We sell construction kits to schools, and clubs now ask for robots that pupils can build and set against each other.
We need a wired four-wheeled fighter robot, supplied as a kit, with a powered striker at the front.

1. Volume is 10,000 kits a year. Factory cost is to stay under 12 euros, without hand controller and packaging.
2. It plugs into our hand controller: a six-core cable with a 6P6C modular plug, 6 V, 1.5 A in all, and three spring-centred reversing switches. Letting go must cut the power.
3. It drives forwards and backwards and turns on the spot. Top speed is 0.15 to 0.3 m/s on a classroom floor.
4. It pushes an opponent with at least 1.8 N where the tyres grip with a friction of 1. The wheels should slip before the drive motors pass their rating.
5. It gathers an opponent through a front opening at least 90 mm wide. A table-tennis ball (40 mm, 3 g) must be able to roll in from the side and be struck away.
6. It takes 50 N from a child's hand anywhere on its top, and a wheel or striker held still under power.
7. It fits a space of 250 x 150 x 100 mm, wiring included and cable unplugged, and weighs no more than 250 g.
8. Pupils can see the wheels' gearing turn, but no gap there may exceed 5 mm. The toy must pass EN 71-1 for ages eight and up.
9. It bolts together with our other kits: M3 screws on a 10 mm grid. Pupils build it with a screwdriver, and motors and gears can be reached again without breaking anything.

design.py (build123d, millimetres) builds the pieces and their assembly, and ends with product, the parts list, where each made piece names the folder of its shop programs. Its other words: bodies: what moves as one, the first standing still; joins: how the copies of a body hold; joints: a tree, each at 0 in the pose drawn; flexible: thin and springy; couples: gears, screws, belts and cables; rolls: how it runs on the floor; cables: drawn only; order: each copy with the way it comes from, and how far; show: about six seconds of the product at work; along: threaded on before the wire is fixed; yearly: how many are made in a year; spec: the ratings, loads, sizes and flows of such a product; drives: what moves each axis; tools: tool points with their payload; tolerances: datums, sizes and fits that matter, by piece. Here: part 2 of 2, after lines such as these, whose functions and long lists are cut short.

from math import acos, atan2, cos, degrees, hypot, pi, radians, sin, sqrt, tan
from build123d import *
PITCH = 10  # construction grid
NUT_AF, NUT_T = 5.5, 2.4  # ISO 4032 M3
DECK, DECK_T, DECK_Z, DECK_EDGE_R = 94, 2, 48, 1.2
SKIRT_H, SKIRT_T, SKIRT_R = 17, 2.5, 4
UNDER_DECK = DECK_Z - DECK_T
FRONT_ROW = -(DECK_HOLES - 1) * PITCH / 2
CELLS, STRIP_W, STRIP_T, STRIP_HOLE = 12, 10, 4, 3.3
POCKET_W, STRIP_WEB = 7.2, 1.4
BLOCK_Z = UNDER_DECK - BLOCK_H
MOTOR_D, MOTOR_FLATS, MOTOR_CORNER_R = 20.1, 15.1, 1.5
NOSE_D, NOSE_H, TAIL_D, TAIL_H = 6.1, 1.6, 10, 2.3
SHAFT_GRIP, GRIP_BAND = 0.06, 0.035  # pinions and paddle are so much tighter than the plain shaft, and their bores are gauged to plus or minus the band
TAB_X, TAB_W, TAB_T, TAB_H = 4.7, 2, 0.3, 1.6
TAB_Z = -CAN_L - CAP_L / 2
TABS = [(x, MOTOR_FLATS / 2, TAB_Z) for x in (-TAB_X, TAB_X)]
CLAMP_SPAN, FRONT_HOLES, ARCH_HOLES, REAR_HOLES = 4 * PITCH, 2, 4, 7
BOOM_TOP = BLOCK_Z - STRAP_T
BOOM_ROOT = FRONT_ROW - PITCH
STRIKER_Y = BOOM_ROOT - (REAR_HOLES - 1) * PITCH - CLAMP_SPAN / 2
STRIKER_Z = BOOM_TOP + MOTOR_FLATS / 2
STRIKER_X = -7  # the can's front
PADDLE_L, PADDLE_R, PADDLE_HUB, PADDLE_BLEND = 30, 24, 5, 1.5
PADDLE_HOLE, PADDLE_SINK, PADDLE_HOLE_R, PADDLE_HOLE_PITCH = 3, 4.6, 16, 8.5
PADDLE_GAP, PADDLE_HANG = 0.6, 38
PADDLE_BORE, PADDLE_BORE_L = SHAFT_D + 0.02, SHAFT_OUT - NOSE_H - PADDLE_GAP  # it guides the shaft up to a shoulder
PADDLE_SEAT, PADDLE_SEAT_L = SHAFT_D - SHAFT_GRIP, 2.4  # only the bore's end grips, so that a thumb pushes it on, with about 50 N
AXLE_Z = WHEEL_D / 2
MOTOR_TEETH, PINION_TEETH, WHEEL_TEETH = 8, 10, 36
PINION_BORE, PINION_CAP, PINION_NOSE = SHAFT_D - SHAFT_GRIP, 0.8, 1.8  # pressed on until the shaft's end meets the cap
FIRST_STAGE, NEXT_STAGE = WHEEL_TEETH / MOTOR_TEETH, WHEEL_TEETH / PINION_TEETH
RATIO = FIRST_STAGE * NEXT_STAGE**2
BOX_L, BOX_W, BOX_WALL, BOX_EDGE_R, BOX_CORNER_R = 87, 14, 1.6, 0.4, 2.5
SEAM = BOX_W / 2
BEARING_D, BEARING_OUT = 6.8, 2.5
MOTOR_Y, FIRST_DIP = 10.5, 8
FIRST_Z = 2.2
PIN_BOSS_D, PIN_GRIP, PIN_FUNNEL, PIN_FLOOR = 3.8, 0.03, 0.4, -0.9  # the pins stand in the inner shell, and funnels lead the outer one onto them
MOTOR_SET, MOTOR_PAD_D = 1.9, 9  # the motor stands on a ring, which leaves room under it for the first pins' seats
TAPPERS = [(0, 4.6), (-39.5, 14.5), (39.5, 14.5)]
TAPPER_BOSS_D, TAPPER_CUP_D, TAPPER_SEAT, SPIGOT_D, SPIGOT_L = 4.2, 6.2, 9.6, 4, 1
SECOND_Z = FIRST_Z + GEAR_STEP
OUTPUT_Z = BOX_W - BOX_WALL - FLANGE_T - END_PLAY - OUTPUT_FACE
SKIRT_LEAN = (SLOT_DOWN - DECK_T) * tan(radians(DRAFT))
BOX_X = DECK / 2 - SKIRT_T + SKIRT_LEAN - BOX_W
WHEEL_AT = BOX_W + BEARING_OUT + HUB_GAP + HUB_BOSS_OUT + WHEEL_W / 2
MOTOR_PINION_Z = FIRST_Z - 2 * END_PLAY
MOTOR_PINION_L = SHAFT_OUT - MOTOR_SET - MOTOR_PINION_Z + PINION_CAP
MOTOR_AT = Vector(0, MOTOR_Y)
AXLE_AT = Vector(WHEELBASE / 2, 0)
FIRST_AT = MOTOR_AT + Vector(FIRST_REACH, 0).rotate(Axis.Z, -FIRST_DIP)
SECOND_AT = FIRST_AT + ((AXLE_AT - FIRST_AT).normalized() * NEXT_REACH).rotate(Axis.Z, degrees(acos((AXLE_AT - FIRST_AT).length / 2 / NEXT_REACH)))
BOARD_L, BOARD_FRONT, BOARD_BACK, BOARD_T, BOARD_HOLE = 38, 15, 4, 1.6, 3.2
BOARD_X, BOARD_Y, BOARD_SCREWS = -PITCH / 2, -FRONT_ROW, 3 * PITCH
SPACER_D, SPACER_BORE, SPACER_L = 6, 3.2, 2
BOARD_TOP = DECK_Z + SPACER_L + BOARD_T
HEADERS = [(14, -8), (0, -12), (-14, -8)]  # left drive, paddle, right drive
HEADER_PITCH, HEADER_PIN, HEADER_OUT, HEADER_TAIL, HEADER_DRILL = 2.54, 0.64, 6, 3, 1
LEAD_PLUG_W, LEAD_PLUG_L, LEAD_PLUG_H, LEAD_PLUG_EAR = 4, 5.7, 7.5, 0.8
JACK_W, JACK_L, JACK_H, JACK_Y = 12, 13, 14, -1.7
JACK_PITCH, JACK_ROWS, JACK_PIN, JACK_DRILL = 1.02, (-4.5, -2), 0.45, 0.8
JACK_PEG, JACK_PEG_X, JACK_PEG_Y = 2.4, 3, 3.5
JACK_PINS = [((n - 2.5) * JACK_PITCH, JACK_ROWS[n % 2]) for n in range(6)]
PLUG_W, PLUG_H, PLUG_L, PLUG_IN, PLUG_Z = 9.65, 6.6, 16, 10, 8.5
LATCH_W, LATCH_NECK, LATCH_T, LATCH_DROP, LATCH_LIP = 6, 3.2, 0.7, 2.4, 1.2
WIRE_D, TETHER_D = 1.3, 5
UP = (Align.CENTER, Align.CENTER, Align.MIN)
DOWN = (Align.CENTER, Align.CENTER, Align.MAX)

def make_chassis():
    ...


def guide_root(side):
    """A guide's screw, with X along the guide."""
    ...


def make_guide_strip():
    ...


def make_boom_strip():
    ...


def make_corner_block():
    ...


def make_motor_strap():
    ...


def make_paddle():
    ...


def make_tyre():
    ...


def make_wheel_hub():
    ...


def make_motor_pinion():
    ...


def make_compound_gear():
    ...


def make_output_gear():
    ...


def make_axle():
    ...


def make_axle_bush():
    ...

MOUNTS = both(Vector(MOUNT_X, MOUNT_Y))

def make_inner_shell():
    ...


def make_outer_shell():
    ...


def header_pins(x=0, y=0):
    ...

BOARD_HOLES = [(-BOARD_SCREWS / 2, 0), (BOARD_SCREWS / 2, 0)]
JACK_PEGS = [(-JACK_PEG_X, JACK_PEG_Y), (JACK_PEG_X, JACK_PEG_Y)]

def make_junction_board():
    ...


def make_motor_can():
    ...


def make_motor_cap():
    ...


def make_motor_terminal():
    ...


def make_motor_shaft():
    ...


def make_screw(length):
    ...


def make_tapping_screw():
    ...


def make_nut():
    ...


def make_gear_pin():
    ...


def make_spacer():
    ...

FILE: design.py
def make_header():
    with BuildPart() as header:
        with BuildSketch() as bar:
            with Locations(*header_pins()):
                Rectangle(HEADER_PITCH, HEADER_PITCH)
            chamfer(bar.vertices(), 0.3)
        extrude(amount=HEADER_PITCH)
        with Locations(*[(x, y, -HEADER_TAIL) for x, y in header_pins()]):
            Box(HEADER_PIN, HEADER_PIN, HEADER_TAIL + HEADER_PITCH + HEADER_OUT, align=UP)
    return header.part


def make_lead_plug():
    with BuildPart() as plug:
        Box(LEAD_PLUG_W, LEAD_PLUG_L, LEAD_PLUG_H, align=UP)
        with Locations((0, 0, LEAD_PLUG_H)):
            Box(LEAD_PLUG_W / 2, LEAD_PLUG_L + 2 * LEAD_PLUG_EAR, LEAD_PLUG_EAR, align=DOWN)  # finger ears
        with Locations(*[(LEAD_PLUG_W / 2, 1.6 * y) for _, y in header_pins()]):
            Box(1.2, 0.8, LEAD_PLUG_H, align=UP)  # key ribs
        with Locations(*header_pins()):
            Box(HEADER_PIN - 0.02, HEADER_PIN - 0.02, LEAD_PLUG_H, align=UP, mode=Mode.SUBTRACT)
        with Locations(*[(x, y, LEAD_PLUG_H) for x, y in header_pins()]):
            Box(2.4, 1.8, LEAD_PLUG_H - HEADER_OUT, align=DOWN, mode=Mode.SUBTRACT)
    return plug.part


def make_jack():
    mouth, floor = JACK_L / 2, PLUG_Z - PLUG_H / 2
    back = (Align.CENTER, Align.MAX, Align.CENTER)
    with BuildPart() as jack:
        Box(JACK_W, JACK_L, JACK_H, align=UP)
        chamfer(jack.edges().filter_by_position(Axis.Z, 1, JACK_H), 0.2)
        with Locations((0, mouth, PLUG_Z)):
            Box(PLUG_W + 0.2, PLUG_IN, PLUG_H + 0.2, align=back, mode=Mode.SUBTRACT)
        with Locations((0, mouth, floor - LATCH_DROP / 2)):
            Box(LATCH_NECK + 1.4, PLUG_IN, LATCH_DROP + 0.4, align=back, mode=Mode.SUBTRACT)
        with Locations((0, mouth - LATCH_LIP, floor - LATCH_DROP / 2)):
            Box(LATCH_W + 0.4, PLUG_IN - LATCH_LIP, LATCH_DROP + 0.4, align=back, mode=Mode.SUBTRACT)
        with Locations((0, -mouth, JACK_H - 2.4)):
            Box(JACK_W - 2.6, 3, 2, mode=Mode.SUBTRACT)  # window over the contact comb
        with Locations((0, -mouth, 0)):
            Box(JACK_W - 2.6, 0.8, JACK_H - 4.4, align=UP, mode=Mode.SUBTRACT)
        with Locations(*JACK_PEGS):
            Cylinder(JACK_PEG / 2 - 0.03, HEADER_TAIL, align=DOWN)
        with Locations(*JACK_PINS):
            Cylinder(JACK_PIN / 2, HEADER_TAIL, align=DOWN)
    return jack.part


def make_tether_plug():
    floor, catch = -PLUG_H / 2, PLUG_IN - LATCH_LIP - 0.05
    fall = (LATCH_DROP - LATCH_T) / catch
    with BuildPart() as plug:
        Box(PLUG_W, PLUG_L, PLUG_H, align=(Align.CENTER, Align.MIN, Align.CENTER))
        chamfer(plug.edges().filter_by(Axis.Y), 0.3)
        for width, reach in ((LATCH_W, catch), (LATCH_NECK, PLUG_L - 2)):
            with BuildSketch(Plane.YZ):
                Polygon((0.5, floor + 0.3), (0.5, floor - LATCH_T), (reach, floor - LATCH_T - fall * min(reach, catch + 2)), (reach, floor - fall * min(reach, catch + 2)), (2, floor - 0.25), (2, floor + 0.3), align=None)
            extrude(amount=width / 2, both=True)
        with Locations(Plane.XZ.offset(-PLUG_L)):
            Cylinder(TETHER_D / 2, 2 * (PLUG_L - PLUG_IN), mode=Mode.SUBTRACT)
    return plug.part


# Where things stand

LEFT_BOX = Plane((BOX_X, 0, AXLE_Z), x_dir=(0, 1, 0), z_dir=(1, 0, 0)).location
BOXES = [LEFT_BOX, Rot(0, 0, 180) * LEFT_BOX]
TRAINS = [(box, end) for box in BOXES for end in (-1, 1)]
CORNERS = ["left front", "left rear", "right rear", "right front"]
STRIKER = Plane((STRIKER_X, STRIKER_Y, STRIKER_Z), x_dir=(0, -1, 0), z_dir=(-1, 0, 0)).location
MOTORS = [box * Pos(0, MOTOR_Y, -MOTOR_SET) for box in BOXES] + [STRIKER]
GUIDES = [Pos(0, 0, UNDER_DECK - STRIP_T) * guide_root(side) for side in (1, -1)]
BOARD = Pos(BOARD_X, BOARD_Y, BOARD_TOP)
JACK = BOARD * Pos(0, JACK_Y)
UPSIDE_DOWN = Rot(180, 0, 0)
BLOCK_SCREWS = [(0, FRONT_ROW), (-PITCH, FRONT_ROW)]
BOOM_SCREWS = [BOOM_ROOT, BOOM_ROOT - PITCH, STRIKER_Y + CLAMP_SPAN / 2, STRIKER_Y - CLAMP_SPAN / 2]


def in_box(box, end, at, z, turn=0):
    return box * Pos(end * at.X, at.Y, z) * Rot(0, 0, turn)


def meshed(end):
    """The turns of first gear, second gear and output gear that set their teeth into the gaps."""
    centres, turns = [MOTOR_AT, FIRST_AT, SECOND_AT, AXLE_AT], [0]
    for a, b, teeth in zip(centres, centres[1:], (MOTOR_TEETH, PINION_TEETH, PINION_TEETH)):
        line = degrees(atan2(b.Y - a.Y, end * (b.X - a.X)))
        turns.append(line + 180 + 180 / WHEEL_TEETH - (turns[-1] - line) * teeth / WHEEL_TEETH)
    return turns[1:]


if __name__ == "__main__":
    guide, nut, long_screw = make_guide_strip(), make_nut(), make_screw(20)
    inner_shell, outer_shell, pin, tapper = make_inner_shell(), make_outer_shell(), make_gear_pin(), make_tapping_screw()
    pinion, compound, output, axle = make_motor_pinion(), make_compound_gear(), make_output_gear(), make_axle()
    can, cap, terminal, shaft = make_motor_can(), make_motor_cap(), make_motor_terminal(), make_motor_shaft()
    hub, tyre, header, lead_plug = make_wheel_hub(), make_tyre(), make_header(), make_lead_plug()
    short_screw, board_screw, spacer, bush = make_screw(8), make_screw(10), make_spacer(), make_axle_bush()
    assembly = Compound(children=[
        Pos(0, 0, DECK_Z) * make_chassis(),  # Chassis-1
        *[place * guide for place in GUIDES],  # Guide strip
        Pos(0, FRONT_ROW, BLOCK_Z) * make_corner_block(),  # Corner block-1
        Pos(0, BOOM_ROOT, BOOM_TOP - STRIP_T) * Rot(0, 0, -90) * make_boom_strip(),  # Boom strip-1
        Pos(0, STRIKER_Y, BOOM_TOP) * Rot(0, 0, 90) * make_motor_strap(),  # Motor strap-1
        STRIKER * Pos(0, 0, NOSE_H + PADDLE_GAP) * Rot(0, 0, PADDLE_HANG - 90) * make_paddle(),  # Paddle-1
        *[place * can for place in MOTORS],  # Motor can
        *[place * cap for place in MOTORS],  # Motor cap
        *[place * Pos(tab) * terminal for place in MOTORS for tab in TABS],  # Motor terminal
        *[place * shaft for place in MOTORS],  # Motor shaft
        *[box * inner_shell for box in BOXES],  # Inner shell
        *[box * outer_shell for box in BOXES],  # Outer shell
        *[in_box(box, end, AXLE_AT, BOX_WALL) * UPSIDE_DOWN * bush for box, end in TRAINS],  # Axle bush
        *[in_box(box, end, AXLE_AT, BOX_W - BOX_WALL) * bush for box, end in TRAINS],  # Axle bush
        *[box * Pos(x, y, TAPPER_SEAT) * tapper for box in BOXES for x, y in TAPPERS],  # Shell screw
        *[box * Pos(0, MOTOR_Y, MOTOR_PINION_Z) * pinion for box in BOXES],  # Motor pinion
        *[in_box(box, end, at, PIN_FLOOR) * pin for at in (FIRST_AT, SECOND_AT) for box, end in TRAINS],  # Gear pin
        *[in_box(box, end, FIRST_AT, FIRST_Z, meshed(end)[0]) * compound for box, end in TRAINS],  # Compound gear
        *[in_box(box, end, SECOND_AT, SECOND_Z, meshed(end)[1]) * compound for box, end in TRAINS],  # Compound gear
        *[in_box(box, end, AXLE_AT, OUTPUT_Z, meshed(end)[2]) * output for box, end in TRAINS],  # Output gear
        *[in_box(box, end, AXLE_AT, -BEARING_OUT) * axle for box, end in TRAINS],  # Axle
        *[in_box(box, end, AXLE_AT, WHEEL_AT) * hub for box, end in TRAINS],  # Wheel hub
        *[in_box(box, end, AXLE_AT, WHEEL_AT) * tyre for box, end in TRAINS],  # Tyre
        *[box * Pos(x, y, BOX_W + SKIRT_T - 2 * SKIRT_LEAN) * long_screw for box in BOXES for x, y in MOUNTS],  # Long screw
        *[Pos(x, y, DECK_Z) * long_screw for x, y in BLOCK_SCREWS],  # Long screw
        *[Pos(0, y, BOOM_TOP - STRIP_WEB) * UPSIDE_DOWN * long_screw for y in BOOM_SCREWS[:2]],  # Long screw
        *[place * Pos(0, 0, STRIP_T + DECK_T) * short_screw for place in GUIDES],  # Short screw
        *[Pos(0, y, BLOCK_Z) * short_screw for y in BOOM_SCREWS[2:]],  # Short screw
        *[BOARD * Pos(x, y) * board_screw for x, y in BOARD_HOLES],  # Board screw
        *[box * Pos(x, y, -NUT_T) * nut for box in BOXES for x, y in MOUNTS],  # Nut
        *[Pos(x, y, BLOCK_Z) * Rot(0, 0, turn) * nut for (x, y), turn in zip(BLOCK_SCREWS, (30, 0))],  # Nut
        *[Pos(0, y, UNDER_DECK - NUT_T) * Rot(0, 0, 30) * nut for y in BOOM_SCREWS[:2]],  # Nut
        *[Pos(0, y, BOOM_TOP - STRIP_WEB - NUT_T) * nut for y in BOOM_SCREWS[2:]],  # Nut
        *[place * Pos(0, 0, STRIP_T - STRIP_WEB - NUT_T) * Rot(0, 0, 30) * nut for place in GUIDES],  # Nut
        *[Pos(BOARD_X + x, BOARD_Y + y, UNDER_DECK - NUT_T) * Rot(0, 0, 30) * nut for x, y in BOARD_HOLES],  # Nut
        *[BOARD * Pos(x, y, -BOARD_T - SPACER_L) * spacer for x, y in BOARD_HOLES],  # Board spacer
        BOARD * Pos(0, 0, -BOARD_T) * make_junction_board(),  # Junction board-1
        JACK * make_jack(),  # Modular jack-1
        JACK * Pos(0, JACK_L / 2 - PLUG_IN, PLUG_Z) * make_tether_plug(),  # Tether plug-1
        *[BOARD * Pos(x, y) * header for x, y in HEADERS],  # Pin header
        *[BOARD * Pos(x, y, HEADER_PITCH) * lead_plug for x, y in HEADERS],  # Lead plug
    ])


def copies(name, *numbers):
    return [f"{name}-{n}" for n in numbers]


def hinge(name, place):
    return {"name": name, "type": "hinge", "on": "frame", "moves": name, "at": list(place.position), "axis": [1, 0, 0]}


def motor_parts(n):
    return [f"Motor {part}-{n}" for part in ("can", "cap", "shaft")] + copies("Motor terminal", 2 * n - 1, 2 * n)


def gear_train(n, side):
    """The couples between a rotor and wheel n. The front wheel is the driven joint; the rear train follows the rotor."""
    corner, motor = CORNERS[n - 1], 1 + (side == "right")
    chain = [(f"{side} rotor", f"Motor pinion-{motor}"), (f"{corner} first gear", f"Compound gear-{n}"), (f"{corner} second gear", f"Compound gear-{n + 4}"), (f"{corner} wheel", f"Output gear-{n}")]
    meshes = list(zip(chain, chain[1:], (FIRST_STAGE, NEXT_STAGE, NEXT_STAGE)))
    if "front" in corner:
        return [{"follows": a[0], "drive": b[0], "ratio": -ratio, "between": [a[1], b[1]]} for a, b, ratio in reversed(meshes)]
    return [{"follows": b[0], "drive": a[0], "ratio": -1 / ratio, "between": [b[1], a[1]]} for a, b, ratio in meshes]


def put(names, way=None, travel=30):
    return {"put": names, "from": way, "travel": travel} if way else {"put": names}


def gearbox_steps(n, out):
    """Gearbox n is built aside, greased, and bolted inside its skirt. Its wheels cover the two screws; they snap on and pull off by hand."""
    ends, inward = (2 * n - 1, 2 * n), [-v for v in out]
    return [
        {"group": f"drive motor {n}", "steps": [put(motor_parts(n)), put([f"Motor pinion-{n}"], out)]},
        *[{"group": f"axle {k}", "steps": [put([f"Axle-{k}"]), put([f"Output gear-{k}"], out)]} for k in ends],
        *[{"group": f"wheel {k}", "steps": [put([f"Wheel hub-{k}"]), put([f"Tyre-{k}"], out)]} for k in ends],
        {"group": f"lid {n}", "steps": [put([f"Outer shell-{n}"]), put(copies("Axle bush", *[k + 4 for k in ends]), inward)]},
        {"group": f"gearbox {n}", "steps": [
            put([f"Inner shell-{n}"]),
            put(copies("Axle bush", *ends), out),
            put([f"@drive motor {n}"], inward, 40),
            put(copies("Gear pin", *ends, *[k + 4 for k in ends]), out),
            put(copies("Compound gear", *ends), out),
            put(copies("Compound gear", *[k + 4 for k in ends]), out),
            *[put([f"@axle {k}"], out) for k in ends],
            put([f"@lid {n}"], out),
            put(copies("Shell screw", 3 * n - 2, 3 * n - 1, 3 * n), out)]},
        put([f"@gearbox {n}"], BELOW, 40),
        put(copies("Long screw", *ends), out),
        put(copies("Nut", *ends), inward, 10),
    ]


def cable(d, finish, points, first, last):
    """A smooth run through points that leaves along first and arrives along last."""
    points = [Vector(p) for p in points]
    ways = [Vector(first), *[(b - a).normalized() + (c - b).normalized() for a, b, c in zip(points, points[1:], points[2:])], Vector(last)]
    return {"d": d, "finish": finish, "through": [["frame", list(p), list(w.normalized())] for p, w in zip(points, ways)]}


def lead(header, colour, motor, way, arrives):
    """One motor lead, from its contact in the plug to its tab. Red is the rear contact."""
    x, y = header_pins(*HEADERS[header])[colour == "red"]
    contact = (BOARD * Pos(x, y, HEADER_PITCH + HEADER_OUT)).position
    tab = (MOTORS[motor] * Pos(TAB_X if colour == "red" else -TAB_X, MOTOR_FLATS / 2 + TAB_H, TAB_Z)).position
    return cable(WIRE_D, f"{colour} plastic", [contact, contact + Vector(0, 0, 2), *way, tab], ABOVE, arrives)


ABOVE, BELOW, LEFT, RIGHT = [0, 0, 1], [0, 0, -1], [1, 0, 0], [-1, 0, 0]
MOTOR = "small brushed DC motor 130 with side tabs and plain shaft, 6 V, 6000 rpm, 0.5 A stalled"  # a slow winding: at 0.2 m/s a sudden reverse only rocks the robot
MOTOR_RPM, MOTOR_RATED, MOTOR_STALL, MESH_EFFICIENCY = 5570, 0.0007, 0.0018, 0.9  # unloaded speed and stall are those behind resistor, fuse and tether
SUPPLY_VOLTS, MOTOR_OHMS, SERIES_OHMS = 6, 12, 6.8  # the winding, and a resistor in series with each
PADDLE_RPM, PADDLE_STALL = 3900, 0.0018  # air and bushes then take 0.55 mN m, under the rated torque, and the one-sided blade shakes with 1.3 N
GEARED = RATIO * MESH_EFFICIENCY**3
TETHER_START = (JACK * Pos(0, JACK_L / 2, PLUG_Z)).position
YELLOW, TEAL = "#f2d22a plastic", "#6fc7a5 plastic"

product = {
    "name": "Wired four-wheeled fighter robot kit",
    "yearly": 10000,
    "pieces": {
        "Chassis": {"folder": "chassis", "material": "ABS", "finish": YELLOW},
        "Guide strip": {"folder": "guide_strip", "material": "PP", "finish": "#cbd955 plastic"},
        "Boom strip": {"folder": "boom_strip", "material": "ABS", "finish": "white plastic"},
        "Corner block": {"folder": "corner_block", "material": "ABS", "finish": "#d8453a plastic"},
        "Motor strap": {"folder": "motor_strap", "material": "galvanised steel DX51D", "finish": "zinc steel", "flexible": True},  # soft strip, which takes the can's shape when first tightened
        "Paddle": {"folder": "paddle", "material": "PP", "finish": "#ea7235 plastic"},
        "Inner shell": {"folder": "inner_shell", "material": "ABS", "finish": TEAL},
        "Outer shell": {"folder": "outer_shell", "material": "ABS", "finish": TEAL},
        "Motor pinion": {"folder": "motor_pinion", "material": "acetal (POM)", "finish": "white plastic"},
        "Compound gear": {"folder": "compound_gear", "material": "acetal (POM)", "finish": "white plastic"},
        "Output gear": {"folder": "output_gear", "material": "acetal (POM)", "finish": "white plastic"},
        "Axle bush": {"folder": "axle_bush", "material": "acetal (POM)", "finish": "black plastic"},
        "Axle": {"folder": "axle", "material": "cold-heading steel 23MnB4", "finish": "zinc steel"},  # hardened and tempered to yield at 640 MPa
        "Wheel hub": {"folder": "wheel_hub", "material": "PP", "finish": YELLOW},
        "Tyre": {"folder": "tyre", "material": "TPE", "finish": "black rubber"},
        "Junction board": {"folder": "junction_board", "material": "FR4", "finish": "#a8653c plastic"},
        "Motor can": {"bought": MOTOR, "material": "steel", "finish": "zinc steel", "grams": 15},
        "Motor cap": {"bought": MOTOR, "material": "PA6", "finish": "#e8e4d4 plastic", "grams": 1.2},
        "Motor terminal": {"bought": MOTOR, "material": "brass", "finish": "brass", "grams": 0.025},
        "Motor shaft": {"bought": MOTOR, "material": "steel", "finish": "steel", "grams": 0.9},
        "Gear pin": {"bought": "needle roller 2 x 13.8, DIN 5402-3", "material": "steel", "finish": "steel", "grams": 0.34},
        "Shell screw": {"bought": "TAPPING 2x8"},
        "Long screw": {"bought": "ISO7045 M3x20", "finish": "zinc steel"},
        "Short screw": {"bought": "ISO7045 M3x8", "finish": "zinc steel"},
        "Board screw": {"bought": "ISO7045 M3x10", "finish": "zinc steel"},
        "Nut": {"bought": "ISO4032 M3 with nylon locking patch", "finish": "zinc steel"},  # the patch is in the nut's thread, so it locks anywhere along a screw
        "Board spacer": {"bought": "round spacer M3 x 2, bore 3.2, outside 6, nylon", "material": "PA6", "finish": "natural white nylon", "grams": 0.05},
        "Modular jack": {"bought": "modular jack 6P6C for boards, side entry, 1.5 A", "material": "PBT", "finish": "#8c8d8a plastic", "grams": 2},
        "Tether plug": {"bought": "modular plug 6P6C, crimped on the tether, 1.5 A", "material": "PC", "finish": "clear", "grams": 1},
        "Pin header": {"bought": "pin header 1x2, 2.54 mm pitch, straight", "material": "brass", "finish": "black plastic", "grams": 0.12},  # brass pins in a PBT bar
        "Lead plug": {"bought": "two-way crimp plug with contacts, 2.54 mm pitch, 3 A", "material": "PA6", "finish": "#f1eee4 plastic", "grams": 0.25},
    },
    "bodies": {
        "frame": ["Chassis-1"],
        "left rotor": ["Motor shaft-1", "Motor pinion-1"],
        "right rotor": ["Motor shaft-2", "Motor pinion-2"],
        **{f"{corner} first gear": [f"Compound gear-{n}"] for n, corner in enumerate(CORNERS, 1)},
        **{f"{corner} second gear": [f"Compound gear-{n}"] for n, corner in enumerate(CORNERS, 5)},
        **{f"{corner} wheel": [f"{name}-{n}" for name in ("Axle", "Output gear", "Wheel hub", "Tyre")] for n, corner in enumerate(CORNERS, 1)},
        "paddle": ["Motor shaft-3", "Paddle-1"],
    },
    "joins": [
        *[[f"{a}-{n}", f"{b}-{n}", "press"] for n in (1, 2) for a, b in (("Motor pinion", "Motor shaft"), ("Motor can", "Inner shell"))],
        *[[f"{a}-{n}", f"{b}-{n}", "press"] for n in (1, 2, 3, 4) for a, b in (("Output gear", "Axle"), ("Tyre", "Wheel hub"))],
        *[[f"Wheel hub-{n}", f"Axle-{n}", "snap"] for n in (1, 2, 3, 4)],
        *[[f"Axle bush-{first + k}", f"{shell}-{1 + k // 2}", "press"] for first, shell in ((1, "Inner shell"), (5, "Outer shell")) for k in range(4)],
        *[[f"Motor {part}-{n}", f"Inner shell-{n}", "snap"] for n in (1, 2) for part in ("can", "cap")],  # one hook rides over the can and closes behind the cap
        ["Paddle-1", "Motor shaft-3", "press"],
        ["Motor strap-1", "Motor can-3", "clamp"],
        ["Modular jack-1", "Junction board-1", "solder"],
        ["Tether plug-1", "Modular jack-1", "snap"],
        *[[f"Pin header-{n}", "Junction board-1", "solder"] for n in (1, 2, 3)],
        *[[f"Lead plug-{n}", f"Pin header-{n}", "press"] for n in (1, 2, 3)],  # held by its sprung contacts
    ],
    "joints": [
        *[hinge(f"{corner} {name}", in_box(box, end, at, z)) for corner, (box, end) in zip(CORNERS, TRAINS)
          for name, at, z in (("wheel", AXLE_AT, SEAM), ("second gear", SECOND_AT, SECOND_Z), ("first gear", FIRST_AT, FIRST_Z))],
        *[hinge(name, place) for name, place in zip(("left rotor", "right rotor", "paddle"), MOTORS)],
    ],
    "couples": [*gear_train(1, "left"), *gear_train(2, "left"), *gear_train(4, "right"), *gear_train(3, "right")],
    "drives": [  # a side's torque is shared by its two wheels, which slip at 0.02 N m, long before the motor stalls
        *[{"joint": f"{side} front wheel", "by": [f"Motor can-{n}", f"Motor shaft-{n}"], "rated": round(MOTOR_RATED * GEARED, 3), "peak": round(MOTOR_STALL * GEARED, 2), "speed": round(6 * MOTOR_RPM / RATIO)}
          for n, side in ((1, "left"), (2, "right"))],
        {"joint": "paddle", "by": ["Motor can-3", "Motor shaft-3"], "rated": MOTOR_RATED, "peak": PADDLE_STALL, "speed": 6 * PADDLE_RPM},
    ],
    "rolls": {"along": [0, -1, 0], "wheels": [[f"{corner} wheel", f"Tyre-{n}"] for n, corner in enumerate(CORNERS, 1)]},
    "tools": [{"on": "Paddle-1", "at": list((STRIKER * Rot(0, 0, PADDLE_HANG - 90) * Pos(PADDLE_HOLE_R, 0, NOSE_H + PADDLE_GAP + PADDLE_L / 2)).position), "payload_kg": 0.003}],  # a table-tennis ball, which rolls under the guides and is struck, not carried
    # Supply: one rail of 6 V, 1.5 A at most, from two holders of four AA cells. Cells, their fuses and the three spring-centred reversing
    # switches are in the hand controller, a unit of its own at the tether's far end, which is left out
    # Each motor is fed through two tether cores (1.5 A each) and, on the junction board, a resistor of 6.8 ohm, 1 W, and a resettable fuse of 2 ohm, which holds 0.16 A (0.14 A at 40 C) and trips by 0.37 A:
    #   left drive: jack pins 4 and 6, F1 and R2, header J2; paddle: pins 3 and 5, F2 and R1, header J3; right drive: pins 1 and 2, F3 and R3, header J4.
    #   A drive takes 0.04 A idle and 0.1 A with its tyres slipping; stalled, with 1.1 ohm in cells and tether, it takes 0.27 A, which keeps its winding to 0.9 W whether or not its fuse trips.
    #   From each header a red and a black lead of 0.2 mm2 (3 A) run to the motor's tabs, where they are soldered before it is fitted.
    #   100 nF lies across each pair. A lead plug goes on either way round, which sets the way that its motor runs.
    # There are no brakes, encoders or sensors. Letting go of the switches cuts the drives, and so does pulling the tether plug.
    "cables": [
        cable(TETHER_D, "#ececea plastic", [TETHER_START, TETHER_START + Vector(0, 12, 0), (BOARD_X, 98, 64), (BOARD_X, 125, 62), (BOARD_X, 160, 52)], (0, 1, 0), (0, 1, -0.4)),
        lead(0, "red", 0, [(9, 31, 69), (9, 24, 71), (9, 14, 69), (10, 2, 69), (6, -11, 72), (-2, -20, 75), (-14, -20, 78), (-26, -14, 81), (-33, -3, 84), (-35, 10, 86), (-30, 24, 87), (-13, 43, 85), (3, 44, 85), (15, 51, 65), (16, 52, 44), (15, 42, 37), (8, 20, 39)], (0, -1, 0)),
        lead(0, "black", 0, [(9, 29, 67), (9, 24, 69), (10, 12, 66), (9, -2, 65), (3, -19, 67), (-6, -27, 69), (-16, -28, 71), (-25, -23, 74), (-31, -13, 77), (-34, 2, 80), (-33, 17, 83), (-19, 41, 85), (-8, 46, 83), (6, 45, 79), (12, 49, 67), (13, 51, 45), (13, 43, 39), (14, 18, 40), (15, 5, 43), (12, -2, 43)], (-1, -0.3, -0.4)),
        lead(1, "red", 2, [(-6, 27, 69), (-11, 10, 72), (-18, 2, 72), (-25, 1, 73), (-31, 4, 74), (-33, 11, 76), (-27, 32, 81), (-10, 49, 81), (2, 48, 80), (8, 53, 69), (8, 52, 59), (4, 54, 42), (5, 42, 30), (12, 10, 18), (16, -25, 19), (17, -60, 27), (19, -87, 32), (19, -113, 39), (20, -129, 51)], (-0.7, -0.4, 0.3)),
        lead(1, "black", 2, [(-5, 25, 67), (-7, 19, 70), (-12, 12, 68), (-20, 4, 69), (-28, 1, 70), (-36, 4, 71), (-40, 11, 73), (-39, 21, 75), (-32, 34, 78), (-22, 44, 79), (-12, 48, 78), (1, 47, 75), (7, 50, 68), (6, 51, 59), (2, 51, 45), (4, 42, 27), (17, 8, 14), (25, -34, 14), (26, -56, 20), (24, -88, 31), (21, -111, 38), (17, -117, 49)], (-0.5, -0.8, 0.3)),
        lead(2, "red", 1, [(-18, 35, 69), (-10, 40, 75), (-2, 44, 78), (3, 49, 75), (7, 54, 67), (9, 54, 56), (6, 53, 42), (1, 42, 34), (-12, 20, 39), (-15, 5, 43), (-12, -2, 43)], (1, -0.3, -0.4)),
        lead(2, "black", 1, [(-17, 33, 71), (-11, 37, 75), (-4, 40, 77), (4, 44, 76), (9, 51, 67), (12, 54, 57), (13, 54, 43), (7, 45, 35), (-3, 28, 36), (-6, 15, 40)], (0, -1, 0)),
    ],
    "order": [
        put(["Chassis-1"]),
        put(copies("Guide strip", 1, 2), BELOW),
        put(copies("Nut", 11, 12), BELOW),
        put(copies("Short screw", 1, 2), ABOVE),
        {"group": "striker", "steps": [put(motor_parts(3)), put(["Paddle-1"], RIGHT)]},
        {"group": "boom", "steps": [
            put(["Boom strip-1"]),
            put(["@striker"], ABOVE),
            put(["Motor strap-1"], ABOVE),
            put(["Corner block-1"], ABOVE),
            put(copies("Long screw", 7, 8), BELOW),
            put(copies("Nut", 7, 8), ABOVE),
            put(copies("Nut", 9, 10), BELOW),
            put(copies("Short screw", 3, 4), ABOVE)]},
        put(["@boom"], BELOW, 60),
        put(copies("Nut", 5, 6), BELOW),
        put(copies("Long screw", 5, 6), ABOVE),
        *gearbox_steps(1, LEFT),
        *gearbox_steps(2, RIGHT),
        *[put([f"@wheel {n}"], out) for n, out in zip((1, 2, 3, 4), (LEFT, LEFT, RIGHT, RIGHT))],
        {"group": "board", "steps": [put(["Junction board-1"]), put(["Modular jack-1"], ABOVE), put(copies("Pin header", 1, 2, 3), ABOVE)]},
        put(copies("Board spacer", 1, 2), ABOVE),
        put(["@board"], ABOVE),
        put(copies("Board screw", 1, 2), ABOVE),
        put(copies("Nut", 13, 14), BELOW),
        put(copies("Lead plug", 1, 2, 3), ABOVE),
        put(["Tether plug-1"], [0, 1, 0]),
    ],
    "show": [
        {"move": {"roll": 100}, "seconds": 1.5},
        {"move": {"roll": 160, "paddle": 1080}, "seconds": 1.5, "steady": True},
        {"move": {"paddle": 2160}, "seconds": 1.5, "steady": True},
        {"move": {"roll": 0}, "seconds": 1.5},
    ],
    "tolerances": {
        name: {"features": [{"at": [0, 0, z], "d": d, "size": [-GRIP_BAND, GRIP_BAND]}]}
        for name, d, z in (("Motor pinion", PINION_BORE, MOTOR_PINION_L / 2), ("Paddle", PADDLE_SEAT, PADDLE_BORE_L - PADDLE_SEAT_L / 2))
    },
    "spec": {
        "grams": 215,
        "volts": SUPPLY_VOLTS,
        "loads": [
            {"on": "Chassis-1", "newtons": 50, "way": BELOW},  # a child's hand on the deck
            {"joint": "left front wheel", "newton_metres": round(MOTOR_STALL * GEARED, 2)},  # a wheel held against the stalled motor
        ],
    },
}
